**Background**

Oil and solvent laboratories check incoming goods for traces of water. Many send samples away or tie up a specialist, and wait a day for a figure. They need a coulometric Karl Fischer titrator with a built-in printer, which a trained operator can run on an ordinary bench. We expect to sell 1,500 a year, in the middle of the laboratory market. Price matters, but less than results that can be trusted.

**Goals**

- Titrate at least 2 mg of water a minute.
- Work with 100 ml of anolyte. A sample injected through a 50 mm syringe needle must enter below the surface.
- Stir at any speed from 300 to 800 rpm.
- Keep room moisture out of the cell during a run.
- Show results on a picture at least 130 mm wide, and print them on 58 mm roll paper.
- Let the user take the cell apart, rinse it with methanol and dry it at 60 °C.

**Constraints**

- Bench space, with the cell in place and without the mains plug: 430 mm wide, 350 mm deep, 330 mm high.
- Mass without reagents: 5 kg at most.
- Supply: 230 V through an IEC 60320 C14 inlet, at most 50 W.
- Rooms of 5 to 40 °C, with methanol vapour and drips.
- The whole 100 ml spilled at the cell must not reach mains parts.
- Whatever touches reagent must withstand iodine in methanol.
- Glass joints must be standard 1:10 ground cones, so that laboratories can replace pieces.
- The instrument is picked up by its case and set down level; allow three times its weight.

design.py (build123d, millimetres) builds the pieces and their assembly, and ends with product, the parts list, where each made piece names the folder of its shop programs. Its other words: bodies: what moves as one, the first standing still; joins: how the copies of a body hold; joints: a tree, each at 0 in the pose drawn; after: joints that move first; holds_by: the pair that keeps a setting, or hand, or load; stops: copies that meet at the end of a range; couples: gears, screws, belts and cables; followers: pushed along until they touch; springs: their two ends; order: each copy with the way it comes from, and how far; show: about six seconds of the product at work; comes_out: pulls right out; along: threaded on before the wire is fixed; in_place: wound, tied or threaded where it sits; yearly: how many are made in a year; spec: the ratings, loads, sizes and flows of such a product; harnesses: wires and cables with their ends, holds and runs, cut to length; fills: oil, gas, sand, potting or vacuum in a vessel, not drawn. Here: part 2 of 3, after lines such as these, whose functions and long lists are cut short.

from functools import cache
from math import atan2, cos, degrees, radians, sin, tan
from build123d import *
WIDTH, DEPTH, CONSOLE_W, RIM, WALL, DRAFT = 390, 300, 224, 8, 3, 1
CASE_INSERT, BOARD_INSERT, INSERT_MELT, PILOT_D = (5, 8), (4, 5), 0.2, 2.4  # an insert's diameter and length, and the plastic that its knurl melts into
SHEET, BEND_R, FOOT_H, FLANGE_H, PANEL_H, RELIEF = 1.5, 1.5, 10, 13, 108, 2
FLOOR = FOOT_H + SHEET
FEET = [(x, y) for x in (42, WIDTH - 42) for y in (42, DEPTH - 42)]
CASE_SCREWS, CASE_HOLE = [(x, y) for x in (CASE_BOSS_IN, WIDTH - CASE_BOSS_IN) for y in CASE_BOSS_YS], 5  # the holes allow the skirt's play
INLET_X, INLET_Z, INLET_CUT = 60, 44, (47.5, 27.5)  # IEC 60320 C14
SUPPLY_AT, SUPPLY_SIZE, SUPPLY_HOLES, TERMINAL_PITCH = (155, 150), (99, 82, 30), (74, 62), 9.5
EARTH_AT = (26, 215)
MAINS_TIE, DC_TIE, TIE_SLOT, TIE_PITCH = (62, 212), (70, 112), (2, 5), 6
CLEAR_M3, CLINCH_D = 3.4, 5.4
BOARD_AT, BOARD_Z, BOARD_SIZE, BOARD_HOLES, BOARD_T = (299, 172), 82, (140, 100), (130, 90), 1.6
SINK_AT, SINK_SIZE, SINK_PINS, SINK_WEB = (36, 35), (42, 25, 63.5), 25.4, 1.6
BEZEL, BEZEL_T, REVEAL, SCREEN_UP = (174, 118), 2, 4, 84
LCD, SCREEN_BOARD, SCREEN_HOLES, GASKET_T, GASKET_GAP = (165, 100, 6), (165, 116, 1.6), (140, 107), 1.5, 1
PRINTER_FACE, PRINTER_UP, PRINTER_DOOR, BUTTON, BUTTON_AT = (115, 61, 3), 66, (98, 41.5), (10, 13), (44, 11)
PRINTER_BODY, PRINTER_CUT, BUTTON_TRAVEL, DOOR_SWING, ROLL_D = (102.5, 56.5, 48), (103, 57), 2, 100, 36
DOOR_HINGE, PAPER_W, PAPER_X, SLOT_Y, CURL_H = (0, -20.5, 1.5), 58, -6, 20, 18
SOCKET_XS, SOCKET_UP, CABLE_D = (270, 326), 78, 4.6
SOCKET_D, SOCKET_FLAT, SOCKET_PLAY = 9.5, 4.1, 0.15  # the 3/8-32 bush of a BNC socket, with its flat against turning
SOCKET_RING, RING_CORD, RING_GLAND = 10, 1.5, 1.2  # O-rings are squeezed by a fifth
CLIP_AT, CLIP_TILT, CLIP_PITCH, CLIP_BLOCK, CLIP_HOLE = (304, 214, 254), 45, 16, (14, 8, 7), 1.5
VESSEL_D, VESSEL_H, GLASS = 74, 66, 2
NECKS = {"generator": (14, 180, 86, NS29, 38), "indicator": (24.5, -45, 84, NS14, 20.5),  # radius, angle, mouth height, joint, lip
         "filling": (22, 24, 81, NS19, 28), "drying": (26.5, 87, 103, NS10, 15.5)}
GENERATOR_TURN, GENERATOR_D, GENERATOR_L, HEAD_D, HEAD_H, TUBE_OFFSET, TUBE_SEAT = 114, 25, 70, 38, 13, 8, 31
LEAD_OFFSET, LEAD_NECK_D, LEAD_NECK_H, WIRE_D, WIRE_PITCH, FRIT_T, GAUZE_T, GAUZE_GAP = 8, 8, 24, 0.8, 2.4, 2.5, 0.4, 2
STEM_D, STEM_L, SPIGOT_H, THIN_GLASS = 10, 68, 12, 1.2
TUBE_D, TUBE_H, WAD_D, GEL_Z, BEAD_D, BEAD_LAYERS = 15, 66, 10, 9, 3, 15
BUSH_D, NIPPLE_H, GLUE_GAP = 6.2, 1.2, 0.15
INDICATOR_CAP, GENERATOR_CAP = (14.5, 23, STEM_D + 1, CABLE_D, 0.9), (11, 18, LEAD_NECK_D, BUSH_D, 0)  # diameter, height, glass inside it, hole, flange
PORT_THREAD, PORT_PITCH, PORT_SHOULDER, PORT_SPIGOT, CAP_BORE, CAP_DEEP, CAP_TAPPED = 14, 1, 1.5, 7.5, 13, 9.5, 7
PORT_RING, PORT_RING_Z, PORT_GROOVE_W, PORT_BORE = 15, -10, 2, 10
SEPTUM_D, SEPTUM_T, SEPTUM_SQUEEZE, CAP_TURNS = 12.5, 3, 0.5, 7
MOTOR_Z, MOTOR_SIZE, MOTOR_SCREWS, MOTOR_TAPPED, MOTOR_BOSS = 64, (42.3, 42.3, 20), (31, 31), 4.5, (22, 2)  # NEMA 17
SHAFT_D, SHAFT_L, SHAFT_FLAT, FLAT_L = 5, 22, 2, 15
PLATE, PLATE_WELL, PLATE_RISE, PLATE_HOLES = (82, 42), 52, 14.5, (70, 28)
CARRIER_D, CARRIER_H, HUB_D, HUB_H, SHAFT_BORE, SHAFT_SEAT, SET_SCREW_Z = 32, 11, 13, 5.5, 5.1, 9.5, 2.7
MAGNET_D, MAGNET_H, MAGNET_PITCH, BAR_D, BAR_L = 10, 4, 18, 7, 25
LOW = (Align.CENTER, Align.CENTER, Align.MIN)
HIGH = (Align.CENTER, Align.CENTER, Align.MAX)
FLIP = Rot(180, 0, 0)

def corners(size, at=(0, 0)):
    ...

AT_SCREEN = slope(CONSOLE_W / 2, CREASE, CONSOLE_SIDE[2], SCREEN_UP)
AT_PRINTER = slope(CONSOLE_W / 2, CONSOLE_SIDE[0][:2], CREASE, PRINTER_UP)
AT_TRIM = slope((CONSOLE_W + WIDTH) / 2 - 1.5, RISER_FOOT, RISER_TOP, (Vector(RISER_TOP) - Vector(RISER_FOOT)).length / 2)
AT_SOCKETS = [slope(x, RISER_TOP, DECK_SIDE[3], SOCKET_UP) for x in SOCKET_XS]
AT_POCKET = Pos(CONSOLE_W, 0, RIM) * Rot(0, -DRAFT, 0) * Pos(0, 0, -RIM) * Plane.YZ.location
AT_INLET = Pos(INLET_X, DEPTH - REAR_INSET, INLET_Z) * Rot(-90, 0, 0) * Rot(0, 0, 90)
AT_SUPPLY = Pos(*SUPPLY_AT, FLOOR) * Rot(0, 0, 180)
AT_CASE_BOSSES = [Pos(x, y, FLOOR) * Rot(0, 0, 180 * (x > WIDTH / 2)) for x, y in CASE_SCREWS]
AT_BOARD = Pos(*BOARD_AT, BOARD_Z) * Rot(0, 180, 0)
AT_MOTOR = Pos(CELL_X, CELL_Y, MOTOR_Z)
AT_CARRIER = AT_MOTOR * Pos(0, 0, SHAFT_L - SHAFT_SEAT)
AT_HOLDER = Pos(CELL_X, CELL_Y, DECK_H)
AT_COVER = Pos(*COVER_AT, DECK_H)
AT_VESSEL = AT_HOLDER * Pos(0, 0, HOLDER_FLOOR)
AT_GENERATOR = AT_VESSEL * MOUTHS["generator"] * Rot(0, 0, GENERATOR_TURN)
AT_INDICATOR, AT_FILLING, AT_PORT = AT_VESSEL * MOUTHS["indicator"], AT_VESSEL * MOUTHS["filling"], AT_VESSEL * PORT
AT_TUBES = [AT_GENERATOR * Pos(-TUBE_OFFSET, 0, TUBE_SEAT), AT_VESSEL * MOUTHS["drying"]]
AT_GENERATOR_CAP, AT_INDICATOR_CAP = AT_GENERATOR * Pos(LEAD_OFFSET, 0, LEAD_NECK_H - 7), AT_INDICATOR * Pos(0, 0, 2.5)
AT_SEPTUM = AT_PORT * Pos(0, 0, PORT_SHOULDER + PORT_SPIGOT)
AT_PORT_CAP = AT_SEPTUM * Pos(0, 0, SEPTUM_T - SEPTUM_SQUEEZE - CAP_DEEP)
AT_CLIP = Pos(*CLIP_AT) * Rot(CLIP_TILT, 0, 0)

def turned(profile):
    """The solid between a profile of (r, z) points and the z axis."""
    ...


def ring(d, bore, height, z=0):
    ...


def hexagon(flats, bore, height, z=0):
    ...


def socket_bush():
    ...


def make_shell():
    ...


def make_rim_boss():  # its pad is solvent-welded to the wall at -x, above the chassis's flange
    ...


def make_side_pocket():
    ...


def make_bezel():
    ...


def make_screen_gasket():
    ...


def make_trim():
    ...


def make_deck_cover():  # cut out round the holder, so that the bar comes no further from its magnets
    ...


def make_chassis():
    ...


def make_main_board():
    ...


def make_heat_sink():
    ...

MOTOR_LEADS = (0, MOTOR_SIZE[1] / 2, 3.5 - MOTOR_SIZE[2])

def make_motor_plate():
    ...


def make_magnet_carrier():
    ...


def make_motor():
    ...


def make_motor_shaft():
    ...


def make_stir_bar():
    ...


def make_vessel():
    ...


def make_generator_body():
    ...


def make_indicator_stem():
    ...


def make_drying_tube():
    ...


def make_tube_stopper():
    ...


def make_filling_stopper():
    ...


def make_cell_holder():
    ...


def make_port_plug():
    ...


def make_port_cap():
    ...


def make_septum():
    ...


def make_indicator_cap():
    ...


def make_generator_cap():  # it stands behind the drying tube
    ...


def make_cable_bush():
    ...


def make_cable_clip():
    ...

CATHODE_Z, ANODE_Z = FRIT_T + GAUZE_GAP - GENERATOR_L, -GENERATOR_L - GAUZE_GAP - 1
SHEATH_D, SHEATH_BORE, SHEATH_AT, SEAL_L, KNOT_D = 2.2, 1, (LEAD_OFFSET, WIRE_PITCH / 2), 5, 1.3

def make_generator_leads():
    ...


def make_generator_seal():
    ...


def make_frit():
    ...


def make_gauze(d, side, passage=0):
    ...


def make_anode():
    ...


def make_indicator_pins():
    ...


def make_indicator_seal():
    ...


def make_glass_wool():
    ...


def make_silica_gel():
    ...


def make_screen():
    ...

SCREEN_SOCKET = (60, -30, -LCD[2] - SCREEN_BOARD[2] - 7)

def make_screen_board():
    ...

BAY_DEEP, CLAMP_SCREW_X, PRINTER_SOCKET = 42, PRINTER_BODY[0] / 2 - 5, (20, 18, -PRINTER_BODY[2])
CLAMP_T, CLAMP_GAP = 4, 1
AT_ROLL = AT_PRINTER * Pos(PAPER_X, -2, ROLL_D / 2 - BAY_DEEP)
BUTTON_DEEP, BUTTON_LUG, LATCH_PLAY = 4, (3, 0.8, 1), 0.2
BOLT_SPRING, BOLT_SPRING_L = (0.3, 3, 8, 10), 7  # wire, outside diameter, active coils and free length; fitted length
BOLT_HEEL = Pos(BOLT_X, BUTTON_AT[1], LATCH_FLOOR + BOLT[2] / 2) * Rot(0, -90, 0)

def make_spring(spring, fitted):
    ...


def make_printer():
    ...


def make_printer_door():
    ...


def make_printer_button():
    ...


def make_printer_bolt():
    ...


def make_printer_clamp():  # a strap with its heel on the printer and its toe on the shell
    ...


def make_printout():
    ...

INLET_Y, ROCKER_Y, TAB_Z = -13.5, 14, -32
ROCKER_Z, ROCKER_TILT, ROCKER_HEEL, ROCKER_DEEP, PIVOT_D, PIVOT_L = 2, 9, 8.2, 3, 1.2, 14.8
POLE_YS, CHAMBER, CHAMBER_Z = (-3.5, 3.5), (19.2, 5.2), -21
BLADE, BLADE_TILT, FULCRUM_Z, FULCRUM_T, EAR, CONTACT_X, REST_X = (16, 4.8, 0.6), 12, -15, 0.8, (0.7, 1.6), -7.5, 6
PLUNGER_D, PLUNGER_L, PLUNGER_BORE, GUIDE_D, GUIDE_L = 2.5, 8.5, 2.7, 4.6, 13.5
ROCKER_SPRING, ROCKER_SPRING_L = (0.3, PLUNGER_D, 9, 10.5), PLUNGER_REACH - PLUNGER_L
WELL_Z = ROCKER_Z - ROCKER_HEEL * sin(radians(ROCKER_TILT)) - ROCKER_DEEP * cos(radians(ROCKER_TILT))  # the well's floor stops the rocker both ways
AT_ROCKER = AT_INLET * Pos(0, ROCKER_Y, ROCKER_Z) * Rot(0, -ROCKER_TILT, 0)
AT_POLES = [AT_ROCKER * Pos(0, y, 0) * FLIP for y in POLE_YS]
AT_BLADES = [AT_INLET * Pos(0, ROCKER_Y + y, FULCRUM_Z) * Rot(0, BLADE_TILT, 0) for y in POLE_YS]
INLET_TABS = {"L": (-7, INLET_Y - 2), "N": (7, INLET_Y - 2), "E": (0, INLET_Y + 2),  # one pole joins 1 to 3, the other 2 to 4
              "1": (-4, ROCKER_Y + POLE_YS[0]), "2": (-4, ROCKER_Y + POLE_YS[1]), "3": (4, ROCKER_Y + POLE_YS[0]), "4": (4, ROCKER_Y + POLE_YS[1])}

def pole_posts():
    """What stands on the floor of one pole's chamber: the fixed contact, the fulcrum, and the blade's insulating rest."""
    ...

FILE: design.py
def make_mains_inlet():
    with BuildPart() as inlet:
        with BuildSketch():
            RectangleRounded(31, 51.5, 2)
        extrude(amount=3)
        with BuildSketch():
            RectangleRounded(INLET_CUT[1] - 0.4, INLET_CUT[0] - 0.4, 2.3)
        extrude(amount=TAB_Z + 8)
        with BuildSketch(Plane.XY.offset(3)):
            with Locations((0, INLET_Y)):
                Polygon((-12.3, -8.3), (12.3, -8.3), (12.3, 3.3), (7.3, 8.3), (-7.3, 8.3), (-12.3, 3.3), align=None)
        extrude(amount=-16.5, mode=Mode.SUBTRACT)
        for pin, length in (("L", 12.5), ("N", 12.5), ("E", 15.5)):  # earth makes first
            with Locations((*INLET_TABS[pin], -14)):
                Box(2, 4, length, align=LOW)
        with Locations(*[(*tab, TAB_Z) for tab in INLET_TABS.values()]):
            Box(0.8, 4.8, 8, align=LOW)
        with Locations((0, ROCKER_Y, WELL_Z)):
            Box(CHAMBER[0], 13, 18, align=LOW, mode=Mode.SUBTRACT)
        with Locations(*[(0, ROCKER_Y + y) for y in POLE_YS]):
            Box(*CHAMBER, -CHAMBER_Z, align=HIGH, mode=Mode.SUBTRACT)
            add(pole_posts())
        with Locations(Pos(0, ROCKER_Y, ROCKER_Z) * Rot(90, 0, 0)):
            Cylinder(PIVOT_D / 2 + 0.02, PIVOT_L + 0.4, mode=Mode.SUBTRACT)
        with BuildSketch(Plane.XY.offset(3)):  # fuse drawer
            Rectangle(24, 8)
            Rectangle(23, 7, mode=Mode.SUBTRACT)
        extrude(amount=-1.5, mode=Mode.SUBTRACT)
        with BuildSketch(Plane.XZ):  # snaps behind the panel
            Polygon((13.25, -SHEET - 0.1), (13.25, -SHEET - 7), (14.75, -SHEET - 0.1), align=None)
            mirror(about=Plane.YZ)
        extrude(amount=4, both=True)
    return inlet.part


def make_rocker():
    with BuildPart() as rocker:
        with BuildSketch(Plane.XZ):
            Polygon((-8.8, 3.2), (0, 1.8), (8.8, 3.2), (ROCKER_HEEL, -ROCKER_DEEP), (-ROCKER_HEEL, -ROCKER_DEEP), align=None)
        extrude(amount=6.3, both=True)
        Cylinder(PIVOT_D / 2, PIVOT_L, rotation=(90, 0, 0))  # pivots, which bear the springs' thrust
        with Locations(*[(0, y) for y in POLE_YS]):
            Cylinder(GUIDE_D / 2, GUIDE_L, align=HIGH)
            Cylinder(PLUNGER_BORE / 2, GUIDE_L, align=HIGH, mode=Mode.SUBTRACT)
    return rocker.part


def make_rocker_plunger():
    with BuildPart() as plunger:
        Cylinder(PLUNGER_D / 2, PLUNGER_L - PLUNGER_D / 2, align=LOW)
        with Locations((0, 0, PLUNGER_L - PLUNGER_D / 2)):
            Sphere(PLUNGER_D / 2)
    return plunger.part


def make_contact_blade():
    with BuildPart() as blade:
        with BuildSketch(Plane.XY.offset(FULCRUM_T / 2)):
            Rectangle(*BLADE[:2])
            with GridLocations(0, BLADE[1], 1, 2):  # notches for the fulcrum's ears
                Rectangle(FULCRUM_T + 0.6, 2 * EAR[0] + 0.2, mode=Mode.SUBTRACT)
        extrude(amount=BLADE[2])
    return blade.part


SUPPLY_STEP, SUPPLY_SCREW_IN, TERMINAL_Y, TERMINAL_Z, TERMINAL_ROW = 17, 2, -14.25, 17, 5 * TERMINAL_PITCH + 1.5
SUPPLY_EDGE = SUPPLY_SIZE[0] / 2 - SUPPLY_STEP
TERMINALS = {name: (SUPPLY_EDGE + SUPPLY_STEP / 2, TERMINAL_Y + (k - 2) * TERMINAL_PITCH, TERMINAL_Z) for k, name in enumerate(("L", "N", "E", "V-", "V+"))}
COVER_HINGE = (SUPPLY_EDGE + 0.3, TERMINAL_Y, SUPPLY_SIZE[2] - 0.5)


def make_supply():
    length, w, h = SUPPLY_SIZE
    with BuildPart() as supply:
        Box(length, w, 1.5, align=LOW)
        with Locations((-SUPPLY_STEP / 2, 0)):
            Box(length - SUPPLY_STEP, w, h, align=LOW)
        with Locations((SUPPLY_EDGE + SUPPLY_STEP / 2 - 1, TERMINAL_Y)):
            Box(SUPPLY_STEP - 2, TERMINAL_ROW, TERMINAL_Z, align=LOW)
            with GridLocations(0, TERMINAL_PITCH, 1, 6):
                Box(SUPPLY_STEP - 2, 1.5, h - 5, align=LOW)
        with Locations((-SUPPLY_STEP / 2, 0, h)), GridLocations(8, 8, 8, 8):
            Cylinder(2.5, 2, mode=Mode.SUBTRACT)
        with Locations(*corners(SUPPLY_HOLES)):
            Cylinder(1.5, SUPPLY_SCREW_IN, align=LOW, mode=Mode.SUBTRACT)
    return supply.part


def make_terminal_cover():
    with BuildPart() as cover:
        with Locations(COVER_HINGE):
            Box(SUPPLY_SIZE[0] / 2 - COVER_HINGE[0], TERMINAL_ROW, 1.2, align=(Align.MIN, Align.CENTER, Align.MAX))
        with Locations((SUPPLY_SIZE[0] / 2, *COVER_HINGE[1:])):
            Box(1.2, TERMINAL_ROW, 7, align=(Align.MAX, Align.CENTER, Align.MAX))
    return cover.part


STUD_Z, SOCKET_H, PLUG_H, SLEEVE_TURN = 7.5, 12, 31, 90


def make_bnc_socket():  # IEC 61169-8
    with BuildPart() as bnc:
        add(turned([(1, -14), (1, 0), (7.5, 0), (7.5, 2.5, 0.6), (4.8, 2.5), (4.8, SOCKET_H), (4.15, SOCKET_H), (4.15, 3.5)]))
        add(ring(SOCKET_RING + 4, SOCKET_RING, RING_GLAND), mode=Mode.SUBTRACT)  # for the panel seal
        extrude(socket_bush(), -9)
        with Locations(*[Rot(0, 0, a) * Pos(4.3, 0, STUD_Z) * Rot(0, 90, 0) for a in (0, 180)]):
            Cylinder(1, 1.5, align=LOW)
        with Locations((4, 0, -14)):  # tag of the outer contact
            Box(0.5, 2.5, 5, align=LOW)
    return bnc.part


def make_bnc_plug():
    with BuildPart() as plug:
        add(turned([(4.1, 4), (4.1, SOCKET_H), (4.8, SOCKET_H), (4.8, 13.9), (4.4, 13.9), (4.4, 15.1), (5.6, 15.1), (5.6, 25, 0.5), (4.6, 26), (4.6, 27.5),
                    (6.2, 28.3), (6.2, 29.6), (4, PLUG_H), (CABLE_D / 2, PLUG_H), (CABLE_D / 2, PLUG_H - 8)]))
    return plug.part


def make_bnc_sleeve():
    with BuildPart() as sleeve:
        add(turned([(7, 3), (7, 5.5), (8.2, 6.5), (8.2, 13), (6.6, 15)]))
        with Locations((0, 0, 9.75)), PolarLocations(8.2, 36):  # knurl
            Box(0.6, 0.6, 5.5, mode=Mode.SUBTRACT)
        Cylinder(4.9, 14, align=LOW, mode=Mode.SUBTRACT)
        Cylinder(4.5, 15, align=LOW, mode=Mode.SUBTRACT)
        for a in (0, 180):  # bayonet tracks
            with BuildSketch(Plane.XZ.rotated((0, 0, a - SLEEVE_TURN))):
                with Locations((5.2, STUD_Z)):
                    Rectangle(1.8, 2.1)
            revolve(axis=Axis.Z, revolution_arc=SLEEVE_TURN, mode=Mode.SUBTRACT)
            for turn, low in ((a, STUD_Z - 1.05), (a - SLEEVE_TURN, 0)):
                with Locations(Rot(0, 0, turn) * Pos(5.2, 0, low)):
                    Box(1.8, 2.1, STUD_Z + 1.05 - low, align=LOW, mode=Mode.SUBTRACT)
    return sleeve.part


def make_o_ring(bore):
    with BuildPart() as o_ring:
        Torus((bore + RING_CORD) / 2, RING_CORD / 2)
    return o_ring.part


def make_foot():
    with BuildPart() as foot:
        add(turned([(4.5, -2.8), (4.5, -FOOT_H), (8.5, -FOOT_H, 1), (10, 0)]))
        Cylinder(2.15, 2 * FOOT_H, mode=Mode.SUBTRACT)
    return foot.part


def make_screw(d, length):
    head, high = {2.9: (5.5, 2.4), 3: (5.6, 2.4), 4: (8, 3.1)}[d]
    with BuildPart() as screw:
        add(turned([(d / 2, -length), (d / 2, 0), (head / 2, 0), (head / 2, high / 2), (0.3 * head, high)]))
        with Locations((0, 0, high)), PolarLocations(0, 2, angular_range=180):
            Box(0.5 * head, 0.2 * d, high, mode=Mode.SUBTRACT)
    return screw.part


def make_rod(d, low, high):
    return turned([(d / 2, low), (d / 2, high)])


AT_GLASS = AT_SCREEN * Pos(0, 0, -REVEAL - GASKET_GAP)
AT_CLAMPS = [AT_PRINTER, AT_PRINTER * Rot(0, 0, 180)]
AT_BAR = AT_VESSEL * Pos(0, 0, GLASS + BAR_D / 2)
WASHER_T, SPRING_WASHER_T, NUT_H, LUG_T, SOCKET_NUT_H = 0.5, 0.8, 3.2, 0.8, 2.4
# The incoming earth lies alone under the first nut; the bonds of the supply's case and of its 0 V lie under the second
BOND_Z = FLOOR + LUG_T + WASHER_T + NUT_H
EARTH_WASHERS = (FLOOR + LUG_T, BOND_Z + 2 * LUG_T)

if __name__ == "__main__":
    tapping, m3, m4, nut, spring_washer = make_screw(2.9, 9.5), make_screw(3, 6), make_screw(4, 8), hexagon(7, 4, NUT_H), ring(6.2, 3.1, SPRING_WASHER_T)
    tube, stopper, wool = make_drying_tube(), make_tube_stopper(), make_glass_wool()
    assembly = Compound(children=[
        Location((0, 0, 0)) * make_shell(),  # Shell-1
        AT_POCKET * make_side_pocket(),  # Side pocket-1
        AT_TRIM * make_trim(),  # Trim-1
        AT_COVER * make_deck_cover(),  # Deck cover-1
        AT_SCREEN * make_bezel(),  # Bezel-1
        AT_GLASS * make_screen_gasket(),  # Screen gasket-1
        AT_GLASS * make_screen(),  # Display-1
        AT_GLASS * make_screen_board(),  # Display board-1
        *[AT_GLASS * Pos(*p, -LCD[2] - SCREEN_BOARD[2]) * FLIP * tapping for p in corners(SCREEN_HOLES)],  # Display screw
        AT_PRINTER * make_printer(),  # Printer-1
        AT_PRINTER * make_printer_door(),  # Printer door-1
        AT_PRINTER * make_printer_button(),  # Printer button-1
        AT_PRINTER * make_printer_bolt(),  # Printer bolt-1
        AT_PRINTER * BOLT_HEEL * make_spring(BOLT_SPRING, BOLT_SPRING_L),  # Bolt spring-1
        *[place * make_printer_clamp() for place in AT_CLAMPS],  # Printer clamp
        *[place * Pos(CLAMP_SCREW_X, 0, -PRINTER_BODY[2] - CLAMP_GAP - CLAMP_T) * FLIP * make_screw(3, 12) for place in AT_CLAMPS],  # Clamp screw
        AT_ROLL * Rot(0, 90, 0) * ring(ROLL_D, 12, PAPER_W, -PAPER_W / 2),  # Paper roll-1
        AT_PRINTER * Pos(PAPER_X, 0, 0) * make_printout(),  # Printout-1
        *[place * make_bnc_socket() for place in AT_SOCKETS],  # Socket
        *[place * Pos(0, 0, RING_GLAND / 2) * make_o_ring(SOCKET_RING) for place in AT_SOCKETS],  # Socket O-ring
        *[place * ring(15, SOCKET_D + 0.2, WASHER_T, -WALL - WASHER_T) for place in AT_SOCKETS],  # Socket washer
        *[place * Pos(0, 0, -WALL - WASHER_T - SOCKET_NUT_H) * hexagon(13, SOCKET_D, SOCKET_NUT_H) for place in AT_SOCKETS],  # Socket nut
        *[place * make_bnc_plug() for place in AT_SOCKETS],  # Plug
        *[place * make_bnc_sleeve() for place in AT_SOCKETS],  # Plug sleeve
        *[place * make_rim_boss() for place in AT_CASE_BOSSES],  # Rim boss
        *[place * FLIP * ring(CASE_INSERT[0], 4, -CASE_INSERT[1]) for place in AT_CASE_BOSSES],  # Insert
        *[AT_BOARD * Pos(*p) * ring(BOARD_INSERT[0], 3, -BOARD_INSERT[1]) for p in corners(BOARD_HOLES)],  # Board insert
        Pos(0, 0, FOOT_H) * make_chassis(),  # Chassis-1
        *[Pos(*p, FOOT_H) * FLIP * m4 for p in CASE_SCREWS],  # Case screw
        *[Pos(*p, FLOOR) * (ring(7.9, 4, 2) + ring(CLINCH_D, 4, 0.9, -0.9)) for p in FEET],  # Clinch nut
        *[Pos(*p, FOOT_H) * make_foot() for p in FEET],  # Foot
        *[Pos(*p, FOOT_H - 2.8) * FLIP * m4 for p in FEET],  # Foot screw
        AT_BOARD * make_main_board(),  # Main board-1
        AT_BOARD * Pos(*SINK_AT, BOARD_T) * make_heat_sink(),  # Heat sink-1
        *[AT_BOARD * Pos(*p, BOARD_T) * m3 for p in corners(BOARD_HOLES)],  # Board screw
        AT_SUPPLY * make_supply(),  # Power supply-1
        AT_SUPPLY * make_terminal_cover(),  # Terminal cover-1
        *[AT_SUPPLY * Pos(*p, -SHEET) * FLIP * spring_washer for p in corners(SUPPLY_HOLES)],  # Spring washer
        *[AT_SUPPLY * Pos(*p, -SHEET - SPRING_WASHER_T) * FLIP * make_screw(3, 4) for p in corners(SUPPLY_HOLES)],  # Supply screw
        AT_INLET * make_mains_inlet(),  # Mains inlet-1
        AT_ROCKER * make_rocker(),  # Rocker-1
        *[place * make_spring(ROCKER_SPRING, ROCKER_SPRING_L) for place in AT_POLES],  # Rocker spring
        *[place * Pos(0, 0, ROCKER_SPRING_L) * make_rocker_plunger() for place in AT_POLES],  # Rocker plunger
        *[place * make_contact_blade() for place in AT_BLADES],  # Contact blade
        Pos(*EARTH_AT, FOOT_H) * make_rod(4, 0, 15),  # Earth stud-1
        *[Pos(*EARTH_AT, z) * ring(8, 4.3, WASHER_T) for z in EARTH_WASHERS],  # Lock washer
        *[Pos(*EARTH_AT, z + WASHER_T) * nut for z in EARTH_WASHERS],  # Earth nut
        AT_MOTOR * make_motor_plate(),  # Motor plate-1
        *[AT_MOTOR * Pos(*p, PLATE_RISE) * FLIP * tapping for p in corners(PLATE_HOLES)],  # Plate screw
        AT_MOTOR * make_motor(),  # Motor-1
        AT_MOTOR * make_motor_shaft(),  # Motor shaft-1
        *[AT_MOTOR * Pos(*p, SHEET) * spring_washer for p in corners(MOTOR_SCREWS)],  # Motor washer
        *[AT_MOTOR * Pos(*p, SHEET + SPRING_WASHER_T) * m3 for p in corners(MOTOR_SCREWS)],  # Motor screw
        AT_CARRIER * make_magnet_carrier(),  # Magnet carrier-1
        AT_CARRIER * Pos(0, -SHAFT_FLAT - 4, SET_SCREW_Z) * Rot(90, 0, 0) * make_rod(3, -4, 0),  # Set screw-1
        *[AT_CARRIER * Pos(i * MAGNET_PITCH / 2, 0, CARRIER_H - MAGNET_H) * make_rod(MAGNET_D, 0, MAGNET_H) for i in (-1, 1)],  # Magnet
        AT_HOLDER * make_cell_holder(),  # Cell holder-1
        AT_VESSEL * make_vessel(),  # Vessel-1
        AT_BAR * Rot(0, 90, 0) * make_stir_bar(),  # Stir bar-1
        AT_GENERATOR * make_generator_body(),  # Generator body-1
        AT_GENERATOR * make_generator_seal(),  # Generator seal-1
        AT_GENERATOR * make_generator_leads(),  # Generator leads-1
        AT_GENERATOR * Pos(0, 0, CATHODE_Z) * make_gauze(20.5, -1, SHEATH_D + 0.2),  # Cathode-1
        AT_GENERATOR * Pos(0, 0, -GENERATOR_L) * make_frit(),  # Frit-1
        AT_GENERATOR * Pos(0, 0, ANODE_Z) * make_anode(),  # Anode-1
        AT_GENERATOR_CAP * make_generator_cap(),  # Generator cap-1
        AT_GENERATOR_CAP * Pos(0, 0, GENERATOR_CAP[1] + NIPPLE_H) * make_cable_bush(),  # Cable bush-1
        AT_INDICATOR * make_indicator_stem(),  # Indicator stem-1
        AT_INDICATOR * make_indicator_seal(),  # Indicator seal-1
        AT_INDICATOR * make_indicator_pins(),  # Indicator pins-1
        AT_INDICATOR_CAP * make_indicator_cap(),  # Indicator cap-1
        *[place * tube for place in AT_TUBES],  # Drying tube
        *[place * wool for place in AT_TUBES],  # Glass wool
        AT_TUBES[0] * Pos(0, 0, GEL_Z) * make_silica_gel(),  # Blue gel-1
        AT_TUBES[1] * Pos(0, 0, GEL_Z) * make_silica_gel(),  # Pink gel-1
        *[place * Pos(0, 0, TUBE_H) * stopper for place in AT_TUBES],  # Tube stopper
        AT_FILLING * make_filling_stopper(),  # Filling stopper-1
        AT_PORT * make_port_plug(),  # Port plug-1
        AT_PORT * Pos(0, 0, PORT_RING_Z) * make_o_ring(PORT_RING),  # Port O-ring-1
        AT_SEPTUM * make_septum(),  # Septum-1
        AT_PORT_CAP * make_port_cap(),  # Port cap-1
        AT_CLIP * make_cable_clip(),  # Cable clip-1
    ])


def point(place, *local):
    return [round(v, 3) for v in (place * Pos(*(local or (0, 0, 0)))).position]


def way(place, *local):
    return [round(v, 5) for v in (Rot(*place.orientation) * Pos(*(local or (0, 0, 1)))).position]


def copies(name, count):
    return [f"{name}-{k + 1}" for k in range(count)]


def made(name, material, finish):
    return {name: {"folder": name.lower().replace(" ", "_"), "material": material, "finish": finish}}


def bought(name, sold_as, material, finish, grams, **more):
    return {name: {"bought": sold_as, "material": material, "finish": finish, "grams": grams, **more}}


def coil(wire, outside, coils, free):
    """Sizes and rate of a steel compression spring."""
    rate = 81500 * wire ** 4 / (8 * (outside - wire) ** 3 * coils)
    return f"spring {wire} x {outside}, free length {free}, {rate:.2f} N/mm"


def thread(male, d, pitch, z0, z1, x=0, y=0):
    return {"male": male, "d": d, "pitch": pitch, "from": [x, y, z0], "to": [x, y, z1]}


def put(names, side=(0, 0, 1), travel=30, **more):
    return {"put": [names] if isinstance(names, str) else names, "from": list(side), "travel": travel, **more}


def back(place):
    return way(place, 0, 0, -1)


def end(on, by, place, pins, out=(0, 0, -1), **more):
    """Single wire ends at the named points of a place."""
    middle = [sum(v) / len(pins) for v in zip(*pins.values())]
    return {"on": on, "by": by, "at": point(place, *middle), "out": way(place, *out), "pins": {k: point(place, *p) for k, p in pins.items()}, **more}


def header(on, by, place, at):
    return {"on": on, "by": by, "at": point(place, *at), "out": back(place), "row": way(place, 1, 0, 0)}


def tabs(names):
    return end("Mains inlet-1", "spade 4.8", AT_INLET, {k: (*INLET_TABS[k], TAB_Z) for k in names})


def terminals(*names):
    return end("Power supply-1", "fork M3", AT_SUPPLY, {k: TERMINALS[k] for k in names}, (1, 0, 0), row=[0, 0, 1])


def board_harness(name, ref, unit, run, wires, cover):
    """Wires (net, board pin, unit pin, size, amps) from a header of the main board to a unit in the shell."""
    return {"name": name, "after": "Board screw-1", "ends": {"board": {"board": "Main board-1", "ref": ref}, "unit": unit},
            "runs": [{"via": ["board", *run, "unit"], "cover": cover}],
            "wires": [[net, f"board.{a}", f"unit.{b}", size, amps] for net, a, b, size, amps in wires]}


def earth_lug(z, out):
    return {"on": "Earth stud-1", "by": "ring M4", "at": [*EARTH_AT, z], "out": out, "row": [0, 0, 1]}


def floor_tie(at, bundle):
    return {"tie": "Chassis-1", "at": [*at, FLOOR + bundle / 2], "along": [0, -1, 0]}


def socket_tags(k):
    return end(f"Socket-{k + 1}", "solder", AT_SOCKETS[k], {"centre": (0, 0, -14), "shell": (4, 0, -14)})


def electrode_lead(name, k, wires, top, grip, cap, run, nets, amps, after):
    """The coaxial lead, soldered to an electrode's two wires and potted in its cap, through the clip to its plug."""
    eye = point(AT_CLIP, (k - 0.5) * CLIP_PITCH, 0, 0)
    return {"name": f"{name} lead", "after": after,
            "ends": {"electrode": end(wires, "solder", top, {"1": (0, WIRE_PITCH / 2, 0), "2": (0, -WIRE_PITCH / 2, 0)}, (0, 0, 1)),
                     "plug": {"on": f"Socket-{k + 1}", "drawn": f"Plug-{k + 1}", "by": "BNC", "at": point(AT_SOCKETS[k], 0, 0, PLUG_H), "out": way(AT_SOCKETS[k]), "after": f"Plug-{k + 1}"}},
            "holds": {"cap": {"by": "glue", "on": grip, "at": point(cap), "along": [0, 0, 1], "after": grip},
                      "clip": {"by": "Cable clip-1", "at": eye, "along": back(AT_CLIP), "after": "Cable clip-1"}},
            "runs": [["electrode", *run, "plug"]],
            "cables": [{"kind": "black coax", "d": CABLE_D, "from": "electrode", "to": "plug", "cores": [[nets[0], "1", "1", "white", amps], [nets[1], "2", "2", "bare", amps]]}]}


def lift(name, on, place, travel, **more):
    return {"name": name, "type": "slide", "on": on, "moves": name, "at": point(place), "axis": way(place), "range": [0, travel], "loose": True, **more}


def act(name, joint, grip, at, hold, by, curve):
    return {"act": name, "joint": joint, "from": curve[0][0], "to": curve[-1][0], "grip": grip, "at": at, "hold": hold, "by": by, "curve": curve, "source": "estimated" if by else "worked"}


def ground_joint(joint, grip, at, socket, travel, peak, weight):
    """A greased taper lets go in its first half millimetre."""
    return act("ground joint", joint, grip, at, socket, [[grip, socket], "grease"], [[0, 0], [0.1, peak], [0.5, 1], [2, weight], [travel, weight]])


DOWN, BOROSILICATE, SODA_LIME = (0, 0, -1), "borosilicate glass 3.3", "soda-lime glass"
DISPLAY = "7 inch colour LCD touch display module, serial, 5 V 2.5 W"
PRINTER = f"panel thermal printer, 58 mm paper, serial, 9 to 24 V 15 W, with return {coil(*BOLT_SPRING)}"
SUPPLY = "enclosed power supply 24 V 50 W, 2.2 A, 99 x 82 x 30"
INLET = f"IEC appliance inlet with two-pole switch and fuse, C14, 10 A, snap-in, 1.5 mm, each pole on {coil(*ROCKER_SPRING)}"  # the slow 1 A fuse, 5 x 20, in its drawer is not drawn
MOTOR = "flat hybrid stepper motor, NEMA 17 flange, 20 long, D shaft 5, 0.14 N m, four leads"  # run at 0.27 A and 200 to 1000 rpm
LEADS, PINS = "two platinum-tipped copper leads 0.8 in a soda-lime sealing bead with sheaths", "two platinum pins 0.8 on copper leads in a soda-lime sealing bead with capillary"
PLUG = "BNC cable plug with clamp, 5 mm cable"
GENERATOR = ["Generator body-1", "Generator seal-1", "Generator leads-1", "Cathode-1", "Frit-1", "Anode-1", "Generator cap-1", "Cable bush-1"]
INDICATOR = ["Indicator stem-1", "Indicator seal-1", "Indicator pins-1", "Indicator cap-1"]

product = {
    "name": "Coulometric Karl Fischer titrator with printer",
    "yearly": 1500,
    "pieces": {
        **made("Shell", "ABS V0", "#e9e9e9 paint"), **made("Side pocket", "ABS", "#9c9c9c plastic"), **made("Bezel", "ABS", "#1f7f7b plastic"),
        **made("Trim", "stainless steel 304", "stainless steel"), **made("Deck cover", "PTFE", "white plastic"), **made("Screen gasket", "foam", "black foam"), **made("Rim boss", "ABS V0", "#e9e9e9 plastic"),
        **made("Chassis", "galvanised steel DX51D", "zinc steel"), **made("Motor plate", "aluminium 5052-H32", "aluminium"),
        **made("Main board", "FR4", "green plastic"), **made("Cable clip", "PA6", "#dcdcdc plastic"), **made("Septum", "silicone", "#d9c4a8 rubber"),
        **made("Indicator cap", "PVC", "black plastic"), **made("Generator cap", "aluminium 6061-T6", "aluminium"),
        **{k: v for name in ("Vessel", "Drying tube", "Tube stopper", "Filling stopper") for k, v in made(name, BOROSILICATE, "clear").items()},
        **made("Generator body", SODA_LIME, "clear"), **made("Indicator stem", SODA_LIME, "clear"),
        "Magnet carrier": {"folder": "magnet_carrier", "material": "aluminium 6061-T6", "finish": "aluminium"},
        "Cell holder": {"folder": "cell_holder", "material": "acetal (POM)", "finish": "#e6e3dc plastic"},
        "Port plug": {"folder": "port_plug", "material": "PTFE", "finish": "white plastic", "threads": [thread(True, PORT_THREAD, PORT_PITCH, PORT_SHOULDER + 2, PORT_SHOULDER + PORT_SPIGOT - 1.5)]},
        "Port cap": {"folder": "port_cap", "material": "PTFE", "finish": "#e6e3dc plastic", "threads": [thread(False, PORT_THREAD, PORT_PITCH, 0, CAP_TAPPED)]},
        **bought("Display", DISPLAY, "glass", "#aab6c6 plastic", 190), **bought("Display board", DISPLAY, "FR4", "green plastic", 70),
        **bought("Printer", PRINTER, "ABS", "#a6a6a6 plastic", 150, threads=[thread(False, 3, 0.5, -PRINTER_BODY[2], 9 - PRINTER_BODY[2], i * CLAMP_SCREW_X) for i in (-1, 1)]),
        **bought("Printer door", PRINTER, "ABS", "#a6a6a6 plastic", 15), **bought("Printer button", PRINTER, "ABS", "#a6a6a6 plastic", 1),
        **bought("Printer bolt", PRINTER, "acetal (POM)", "white plastic", 0.3), **bought("Bolt spring", PRINTER, "spring steel", "steel", 0.05),
        **bought("Printer clamp", "panel clamp, sold with the printer", "PA6", "black plastic", 3),
        **bought("Paper roll", "thermal paper roll 58 x 36", "paper", "white plastic", 45, prop=True),
        **bought("Printout", "thermal paper slip 58 wide", "paper", "white plastic", 0.3, prop=True),
        **bought("Socket", "BNC bulkhead socket, 3/8-32, sealed", "brass", "nickel", 9, threads=[thread(True, SOCKET_D, 0.794, -9, 0)]),
        **bought("Socket nut", "panel nut 3/8-32", "brass", "nickel", 1.5, threads=[thread(False, SOCKET_D, 0.794, 0, SOCKET_NUT_H)]),
        **bought("Socket washer", "toothed lock washer 3/8 for panel bushes", "spring steel", "nickel", 0.4),
        "Socket O-ring": {"bought": f"ORING {SOCKET_RING}x{RING_CORD}", "material": "rubber EPDM"},
        "Port O-ring": {"bought": f"ORING {PORT_RING}x{RING_CORD}", "material": "silicone", "finish": "white rubber"},  # fitted dry
        **bought("Plug", PLUG, "brass", "nickel", 12), **bought("Plug sleeve", PLUG, "brass", "nickel", 7),
        **bought("Lock washer", "toothed lock washer DIN 6797 A, M4", "spring steel", "zinc steel", 0.12),
        **{k: v for name in ("Spring washer", "Motor washer") for k, v in bought(
            name, "spring lock washer DIN 127 B, M3", "spring steel", "zinc steel", 0.12).items()},
        **bought("Cable bush", "rubber cable bush 4.6 for a 6.2 hole", "rubber", "black rubber", 0.13),
        **bought("Foot", "rubber foot 20 x 10, screw hole M4, 9 kg", "rubber", "black rubber", 3.4),
        **bought("Power supply", SUPPLY, "aluminium", "aluminium", 230, threads=[thread(False, 3, 0.5, 0, SUPPLY_SCREW_IN, *p) for p in corners(SUPPLY_HOLES)]),
        **bought("Heat sink", "TO-220 heat sink 42 x 25 x 63.5, 4.5 K/W, with tinned solder pins, clip and insulating pad", "aluminium", "black paint", 53),
        **bought("Terminal cover", SUPPLY, "PC", "clear", 1.5),
        **bought("Mains inlet", INLET, "PA6", "black plastic", 27), **bought("Rocker", INLET, "PC", "red plastic", 1.5),
        **bought("Rocker plunger", INLET, "PA6", "white plastic", 0.05), **bought("Contact blade", INLET, "brass", "silver", 0.4),
        **bought("Rocker spring", INLET, "spring steel", "steel", 0.04),
        **bought("Motor", MOTOR, "steel", "black paint", 126, threads=[thread(False, 3, 0.5, 0, -MOTOR_TAPPED, *p) for p in corners(MOTOR_SCREWS)]),
        **bought("Motor shaft", MOTOR, "stainless steel 303", "steel", 3.8),
        **bought("Stir bar", "magnetic stir bar 7 x 25, PTFE coated", "PTFE", "white plastic", 3),
        **bought("Generator seal", LEADS, SODA_LIME, "clear", 1.5), **bought("Generator leads", LEADS, "platinum", "steel", 1),  # named by their wetted tips
        **bought("Indicator seal", PINS, SODA_LIME, "clear", 1), **bought("Indicator pins", PINS, "platinum", "steel", 1),

        **bought("Cathode", "platinum gauze disc 20.5", "platinum", "steel", 0.4), **bought("Anode", "platinum gauze disc 23 with two stays", "platinum", "steel", 0.6),
        **bought("Frit", "fritted glass disc 22 x 2.5, porosity 4, pierced for the sheath", SODA_LIME, "white plastic", 1.4),
        **bought("Glass wool", "gas-permeable glass wool wad, 10 across", "glass fibre felt", "#8c918c plastic", 0.1),
        **bought("Blue gel", "indicating silica gel beads, fresh", "silica gel", "#1c62b4 plastic", 4),
        **bought("Pink gel", "indicating silica gel beads, used", "silica gel", "#e58aa8 plastic", 4),
        **{name: {"bought": size} for name, size in {
            "Display screw": "TAPPING 2.9x9.5", "Plate screw": "TAPPING 2.9x9.5", "Clamp screw": "ISO7045 M3x12", "Case screw": "ISO7045 M4x8",
            "Foot screw": "ISO7045 M4x8", "Board screw": "ISO7045 M3x6", "Supply screw": "ISO7045 M3x4", "Motor screw": "ISO7045 M3x6",
            "Set screw": "ISO4026 M3x4", "Insert": "INSERT M4x8", "Board insert": "INSERT M3x5", "Clinch nut": "CLINCH M4",
            "Earth stud": "STUD M4x15", "Earth nut": "ISO4032 M4", "Magnet": "MAGNET 10x4"}.items()},
    },
    "bodies": {
        "case": [], "rotor": ["Motor shaft-1", "Magnet carrier-1", "Set screw-1", *copies("Magnet", 2)], "bar": ["Stir bar-1"], "rocker": ["Rocker-1", *copies("Rocker spring", 2)],
        **{f"plunger {k}": [f"Rocker plunger-{k}"] for k in (1, 2)}, **{f"blade {k}": [f"Contact blade-{k}"] for k in (1, 2)},
        "door": ["Printer door-1"], "button": ["Printer button-1"], "bolt": ["Printer bolt-1"], "printout": ["Printout-1"], "terminal cover": ["Terminal cover-1"],
        "holder": ["Cell holder-1"], "cell": ["Vessel-1"], "generator": GENERATOR, "indicator": INDICATOR, "filling stopper": ["Filling stopper-1"],
        "cathode tube": ["Drying tube-1", "Glass wool-1", "Blue gel-1"], "anode tube": ["Drying tube-2", "Glass wool-2", "Pink gel-1"],
        "cathode stopper": ["Tube stopper-1"], "anode stopper": ["Tube stopper-2"], "port plug": ["Port plug-1", "Port O-ring-1", "Septum-1"], "port cap": ["Port cap-1"],
        "generator plug": ["Plug-1"], "indicator plug": ["Plug-2"], "generator sleeve": ["Plug sleeve-1"], "indicator sleeve": ["Plug sleeve-2"],
    },
    "joins": [
        *[[name, "Shell-1", "glue"] for name in ("Side pocket-1", "Trim-1", "Bezel-1")], ["Screen gasket-1", "Bezel-1", "glue"],  # trim and gasket by adhesive tape
        ["Deck cover-1", "Shell-1", "rests"],  # loose, and kept in place by the cell's holder
        *[[name, "Shell-1", "glue"] for name in copies("Rim boss", 6)],  # held to the chassis's hole pattern by a jig while the cement sets
        *[[*pair, "press"] for pair in zip(copies("Insert", 6), copies("Rim boss", 6))], *[[name, "Shell-1", "press"] for name in copies("Board insert", 4)],  # knurled, and melted in hot
        *[[name, "Chassis-1", "press"] for name in (*copies("Clinch nut", 4), "Earth stud-1")],
        ["Mains inlet-1", "Chassis-1", "snap"], ["Heat sink-1", "Main board-1", "solder"],
        *[[name, "Magnet carrier-1", "glue"] for name in copies("Magnet", 2)],  # one north up, one south up
        ["Set screw-1", "Magnet carrier-1", "glue"],  # thread lock
        ["Generator seal-1", "Generator body-1", "weld"], ["Frit-1", "Generator body-1", "weld"], ["Frit-1", "Generator seal-1", "weld"],  # fused in the flame
        ["Indicator seal-1", "Indicator stem-1", "weld"], ["Cathode-1", "Generator leads-1", "weld"], ["Anode-1", "Generator leads-1", "weld"],
        ["Glass wool-1", "Drying tube-1", "rests"], ["Glass wool-2", "Drying tube-2", "rests"], ["Blue gel-1", "Glass wool-1", "rests"], ["Pink gel-1", "Glass wool-2", "rests"],
        ["Generator cap-1", "Generator body-1", "glue"], ["Cable bush-1", "Generator cap-1", "glue"], ["Indicator cap-1", "Indicator stem-1", "glue"],
    ],
    "joints": [
        {"name": "stirrer", "type": "hinge", "on": "case", "moves": "rotor", "at": point(AT_MOTOR), "axis": [0, 0, 1]},
        # The bar has no bearing: it lies loose on the vessel's floor, and the magnets centre it
        {"name": "bar", "type": "hinge", "on": "cell", "moves": "bar", "at": point(AT_BAR), "axis": [0, 0, 1]},
        {"name": "rocker", "type": "hinge", "on": "case", "moves": "rocker", "at": point(AT_ROCKER), "axis": way(AT_INLET, 0, 1, 0), "range": [0, 2 * ROCKER_TILT]},
        *[{"name": f"plunger {k}", "type": "slide", "on": "rocker", "moves": f"plunger {k}", "at": point(place), "axis": back(place), "range": [0, 1]} for k, place in enumerate(AT_POLES, 1)],
        *[{"name": f"blade {k}", "type": "hinge", "on": "case", "moves": f"blade {k}", "at": point(place), "axis": way(place, 0, -1, 0), "range": [0, 2 * BLADE_TILT]} for k, place in enumerate(AT_BLADES, 1)],
        {"name": "terminal cover", "type": "hinge", "on": "case", "moves": "terminal cover", "at": point(AT_SUPPLY, *COVER_HINGE), "axis": way(AT_SUPPLY, 0, -1, 0), "range": [0, 95], "holds_by": "hand"},
        {"name": "button", "type": "slide", "on": "case", "moves": "button", "at": point(AT_PRINTER, *BUTTON_AT, 0), "axis": back(AT_PRINTER), "range": [0, BUTTON_TRAVEL]},
        {"name": "bolt", "type": "slide", "on": "case", "moves": "bolt", "at": point(AT_PRINTER * BOLT_HEEL), "axis": way(AT_PRINTER * BOLT_HEEL), "range": [0, BUTTON_TRAVEL + LATCH_PLAY]},
        # Shut, the door is held by the bolt; freed, it springs ajar
        {"name": "door", "type": "hinge", "on": "case", "moves": "door", "at": point(AT_PRINTER, *DOOR_HINGE), "axis": [1, 0, 0], "range": [0, DOOR_SWING], "after": {"button": BUTTON_TRAVEL}, "holds_by": "hand"},
        # The printout is the end of the roll, which the printer feeds and the hand tears off
        lift("printout", "case", AT_PRINTER * Pos(PAPER_X, SLOT_Y, 0), 60),
        lift("holder", "case", AT_HOLDER, 5), lift("cell", "holder", AT_VESSEL, 12),
        # Each ground joint wedges on its taper, and also turns on its seat
        lift("generator", "cell", AT_GENERATOR, 75, holds_by=["Generator body-1", "Vessel-1"]),
        lift("indicator", "cell", AT_INDICATOR, 80, holds_by=["Indicator stem-1", "Vessel-1"]),
        lift("filling stopper", "cell", AT_FILLING, 20, holds_by=["Filling stopper-1", "Vessel-1"]),
        lift("cathode tube", "generator", AT_TUBES[0], 22, holds_by=["Drying tube-1", "Generator body-1"]),
        lift("anode tube", "cell", AT_TUBES[1], 22, holds_by=["Drying tube-2", "Vessel-1"]),
        lift("cathode stopper", "cathode tube", AT_TUBES[0] * Pos(0, 0, TUBE_H), 15, holds_by=["Tube stopper-1", "Drying tube-1"]),
        lift("anode stopper", "anode tube", AT_TUBES[1] * Pos(0, 0, TUBE_H), 15, holds_by=["Tube stopper-2", "Drying tube-2"]),
        lift("port plug", "cell", AT_PORT, 20, holds_by=["Port O-ring-1", "Vessel-1"]),
        {"name": "port cap", "type": "screw", "on": "port plug", "moves": "port cap", "at": point(AT_PORT), "axis": way(AT_PORT), "pitch": PORT_PITCH, "range": [0, CAP_TURNS * 360], "comes_out": True},
        *[joint for name, place in zip(("generator", "indicator"), AT_SOCKETS) for joint in (
            {"name": f"{name} plug", "type": "slide", "on": "case", "moves": f"{name} plug", "at": point(place), "axis": way(place), "range": [0, 10], "comes_out": True, "after": {f"{name} sleeve": SLEEVE_TURN}},
            {"name": f"{name} sleeve", "type": "hinge", "on": f"{name} plug", "moves": f"{name} sleeve", "at": point(place), "axis": way(place), "range": [0, SLEEVE_TURN]})],
    ],
    "couples": [{"follows": "bar", "drive": "stirrer", "ratio": 1, "between": ["Stir bar-1", "Magnet-1"]}],  # no teeth: both magnets drag the bar through the deck, up to 2 N mm
    "stops": [*[{"joint": "rocker", "at": at, "between": ["Rocker-1", "Mains inlet-1"]} for at in (0, 2 * ROCKER_TILT)],
              *[{"joint": "button", "at": at, "between": ["Printer button-1", "Printer-1"]} for at in (0, BUTTON_TRAVEL)]],
    "followers": [{"joint": "bolt", "between": ["Printer bolt-1", "Printer button-1"], "toward": -1},
                  *[{"joint": f"plunger {k}", "between": [f"Rocker plunger-{k}", f"Contact blade-{k}"], "toward": -1} for k in (1, 2)],
                  *[{"joint": f"blade {k}", "between": [f"Contact blade-{k}", f"Rocker plunger-{k}"], "toward": 1} for k in (1, 2)]],
    "springs": [{"copy": "Bolt spring-1", "from": ["bolt", point(AT_PRINTER * BOLT_HEEL)], "to": ["case", point(AT_PRINTER * BOLT_HEEL, 0, 0, BOLT_SPRING_L)]},
                *[{"copy": f"Rocker spring-{k}", "from": ["rocker", point(place)], "to": [f"plunger {k}", point(place, 0, 0, ROCKER_SPRING_L)]} for k, place in enumerate(AT_POLES, 1)]],
    "order": [
        {"group": "stirrer", "steps": [
            put(["Motor-1", "Motor shaft-1"]), put("Motor plate-1"), put(copies("Motor washer", 4)), put(copies("Motor screw", 4)),
            put("Magnet carrier-1"), put(copies("Magnet", 2)), put("Set screw-1", (0, -1, 0))]},
        {"group": "board", "steps": [put("Main board-1"), put("Heat sink-1", DOWN)]},
        {"group": "top", "steps": [
            put("Shell-1"), put(copies("Rim boss", 6), DOWN, 50), put([*copies("Insert", 6), *copies("Board insert", 4)], DOWN),
            put("Side pocket-1", back(AT_POCKET)), put("Trim-1", way(AT_TRIM)),
            put("Bezel-1", way(AT_SCREEN)), put("Screen gasket-1", DOWN, 200), put(["Display-1", "Display board-1"], back(AT_SCREEN)), put(copies("Display screw", 4), back(AT_SCREEN)),
            put(["Printer-1", "Printer door-1", "Printer button-1", "Printer bolt-1", "Bolt spring-1"], way(AT_PRINTER), 60),
            put(copies("Printer clamp", 2), back(AT_PRINTER), 60), put(copies("Clamp screw", 2), back(AT_PRINTER)),
            put(copies("Socket O-ring", 2), way(AT_SOCKETS[0])), put(copies("Socket", 2), way(AT_SOCKETS[0])),
            put(copies("Socket washer", 2), back(AT_SOCKETS[0])), put(copies("Socket nut", 2), back(AT_SOCKETS[0])),
            put("@stirrer", DOWN, 90), put(copies("Plate screw", 4), DOWN), put("@board", DOWN, 90), put(copies("Board screw", 4), DOWN)]},
        {"group": "port", "steps": [put("Port plug-1"), put("Port O-ring-1", back(AT_PORT))]},
        {"group": "generator", "steps": [
            put("Generator body-1"), put(["Generator seal-1", "Generator leads-1"], travel=100),
            put("Cathode-1", DOWN), put("Frit-1", DOWN), put("Anode-1", DOWN), put("Generator cap-1"), put("Cable bush-1")]},
        {"group": "indicator", "steps": [put("Indicator stem-1"), put(["Indicator seal-1", "Indicator pins-1"], DOWN, 95), put("Indicator cap-1")]},
        put("Chassis-1"), put(copies("Clinch nut", 4)), put("Earth stud-1", DOWN),
        put(copies("Foot", 4), DOWN), put(copies("Foot screw", 4), DOWN),
        put(["Mains inlet-1", "Rocker-1", *copies("Rocker spring", 2), *copies("Rocker plunger", 2), *copies("Contact blade", 2)], (0, 1, 0), 40),
        put(["Power supply-1", "Terminal cover-1"]), put(copies("Spring washer", 4), DOWN), put(copies("Supply screw", 4), DOWN),  # 0.3 N m; a screw may enter the supply by 2 at most
        put("Lock washer-1"), put("Earth nut-1"), put("Lock washer-2"), put("Earth nut-2"), put("@top", travel=115), put(copies("Case screw", 6), DOWN),
        put("Paper roll-1", way(AT_PRINTER), 50, aside={"Printer door-1": way(AT_PRINTER, 0, -45, 12)}), put("Printout-1", way(AT_PRINTER)),
        put("Deck cover-1"), put("Cell holder-1"), put("Vessel-1"), put("Stir bar-1", path=[[-NECKS["generator"][0], 0, 0], [0, 0, 100]]), put("@generator", travel=80), put("@indicator", travel=85), put("Filling stopper-1"),
        put("@port", way(AT_PORT)), put("Septum-1", way(AT_PORT)), put("Port cap-1", way(AT_PORT)),
        put(copies("Drying tube", 2)), put(copies("Glass wool", 2), travel=TUBE_H),
        {"put": ["Blue gel-1", "Pink gel-1"], "in_place": "poured"}, put(copies("Tube stopper", 2)),
        # The plugs are already on their leads, and only the sleeves turn
        *[put([f"Plug-{k}", f"Plug sleeve-{k}"], way(place), turn={"at": point(place), "axis": way(place), "angle": SLEEVE_TURN}) for k, place in enumerate(AT_SOCKETS, 1)],
        put("Cable clip-1", way(AT_CLIP, 0, -1, 0)),
    ],
    "harnesses": [
        {"name": "Mains", "after": "Supply screw-1",
         "ends": {"inlet": tabs("LNE"), "switch": tabs("1234"), "supply": terminals("L", "N", "E"),
                  "earth": earth_lug(FLOOR, [0, 1, 0]), "bond": {**earth_lug(BOND_Z, [0.7, 0.7, 0]), "after": "Earth nut-1"}},
         "holds": {"fork": {"at": [MAINS_TIE[0], 230, 24], "along": [0, -0.7, -0.7]}, "tie": floor_tie(MAINS_TIE, 6)},
         "runs": [["inlet", 38, "fork"], ["switch", 38, "fork"], ["earth", 62, "fork"], ["bond", 46, "fork"], ["fork", 22, "tie"],
                  {"via": ["tie", 68, "supply"], "cover": "sleeve"}],
         "wires": [[net, a, b, f"0.75 mm2 {colour}", 0.3] for net, a, b, colour in (
             ("L", "inlet.L", "switch.1", "brown"), ("N", "inlet.N", "switch.2", "blue"), ("L switched", "switch.3", "supply.L", "brown"),
             ("N switched", "switch.4", "supply.N", "blue"), ("PE", "inlet.E", "earth.1", "green-yellow"), ("PE", "bond.1", "supply.E", "green-yellow"))]},
        # Long enough to stay plugged in while the shell stands on its left side beside the chassis
        {"name": "24 V", "after": "Earth nut-1",
         "ends": {"board": {"board": "Main board-1", "ref": "J1"}, "supply": terminals("V-", "V+"), "bond": earth_lug(BOND_Z + LUG_T, [0, -1, 0])},
         "holds": {"tie": floor_tie(DC_TIE, 5)},
         "runs": [["supply", 62, "tie"], ["bond", 100, "supply"],
                  {"via": ["tie", 330, [80, 60, 15], [150, 45, 15], [215, 60, 15], [236, 110, 18], "board"], "cover": "sleeve"}],
         "wires": [["VIN", "board.1", "supply.V+", "AWG20 red", 1.3], ["GND", "board.2", "supply.V-", "AWG20 black", 1.3], ["GND>PE", "supply.V-", "bond.1", "AWG20 black", 0.001]]},
        board_harness("Display", "J2", header("Display board-1", "JST XH 4", AT_GLASS, SCREEN_SOCKET), [135, [215, 184, 52], [178, 188, 85]],
                      [("+5V", 1, 1, "AWG24 red", 0.5), ("DISPLAY_TX", 2, 2, "AWG24 white", 0.01), ("DISPLAY_RX", 3, 3, "AWG24 yellow", 0.01), ("GND", 4, 4, "AWG24 black", 0.5)], "ties"),
        board_harness("Printer", "J3", header("Printer-1", "JST XH 5", AT_PRINTER, PRINTER_SOCKET), [155, [218, 140, 57], [180, 98, 56], [145, 91, 53]],
                      [("+24V", 1, 1, "AWG24 red", 0.6), ("PRINTER_TX", 2, 2, "AWG24 white", 0.01), ("PRINTER_BUSY", 3, 3, "AWG24 yellow", 0.01), ("GND", 5, 5, "AWG24 black", 0.6)], "ties"),
        board_harness("Stirrer", "J4", {"on": "Motor-1", "by": "lead", "at": point(AT_MOTOR, *MOTOR_LEADS), "out": [0, 1, 0], "row": [1, 0, 0], "pitch": 1.3}, [70],
                      [(f"COIL_{coil}", k, k, f"AWG26 {colour}", 0.27) for k, (coil, colour) in enumerate((("A2", "green"), ("A1", "black"), ("B1", "red"), ("B2", "blue")), 1)], "twisted"),
        board_harness("Generator", "J5", socket_tags(0), [100, [288, 230, 58], [272, 254, 78]],
                      [("ANODE", 1, "centre", "AWG24 red", 0.43), ("CATHODE", 3, "shell", "AWG24 blue", 0.43)], "twisted"),
        board_harness("Indicator", "J6", socket_tags(1), [90, [328, 230, 60], [326, 254, 78]],
                      [("PIN_A", 1, "centre", "AWG26 white", 0.001), ("PIN_B", 2, "shell", "AWG26 grey", 0.001)], "twisted"),
        electrode_lead("Generator", 0, "Generator leads-1", AT_GENERATOR * Pos(LEAD_OFFSET, 0, LEAD_NECK_H + 2), "Cable bush-1", AT_GENERATOR_CAP * Pos(0, 0, GENERATOR_CAP[1] - 1),
                       [7, "cap", 160, [291, 93, 239], [295, 128, 264], [297, 155, 268], [298, 190, 265], "clip", 119, [288, 240, 214], [276, 251, 179]], ("ANODE", "CATHODE"), 0.43, "Anode-1"),
        electrode_lead("Indicator", 1, "Indicator pins-1", AT_INDICATOR * Pos(0, 0, SPIGOT_H + 2), "Indicator cap-1", AT_INDICATOR_CAP * Pos(0, 0, INDICATOR_CAP[1] - 3),
                       [7.5, "cap", 212, [324, 68, 236], [323, 85, 266], [319, 110, 281], [314, 155, 283], "clip", 116, [320, 232, 232], [325, 250, 194]], ("PIN_A", "PIN_B"), 0.001, "Indicator pins-1"),
    ],
    "fills": [{"in": "Vessel-1", "of": "electrolyte", "litres": 0.1}, {"in": "Generator body-1", "of": "electrolyte", "litres": 0.004},  # Karl Fischer reagents in methanol
              {"in": "Generator cap-1", "of": "potting", "litres": 0.0004}, {"in": "Indicator cap-1", "of": "potting", "litres": 0.001}],  # epoxy round the solder joints
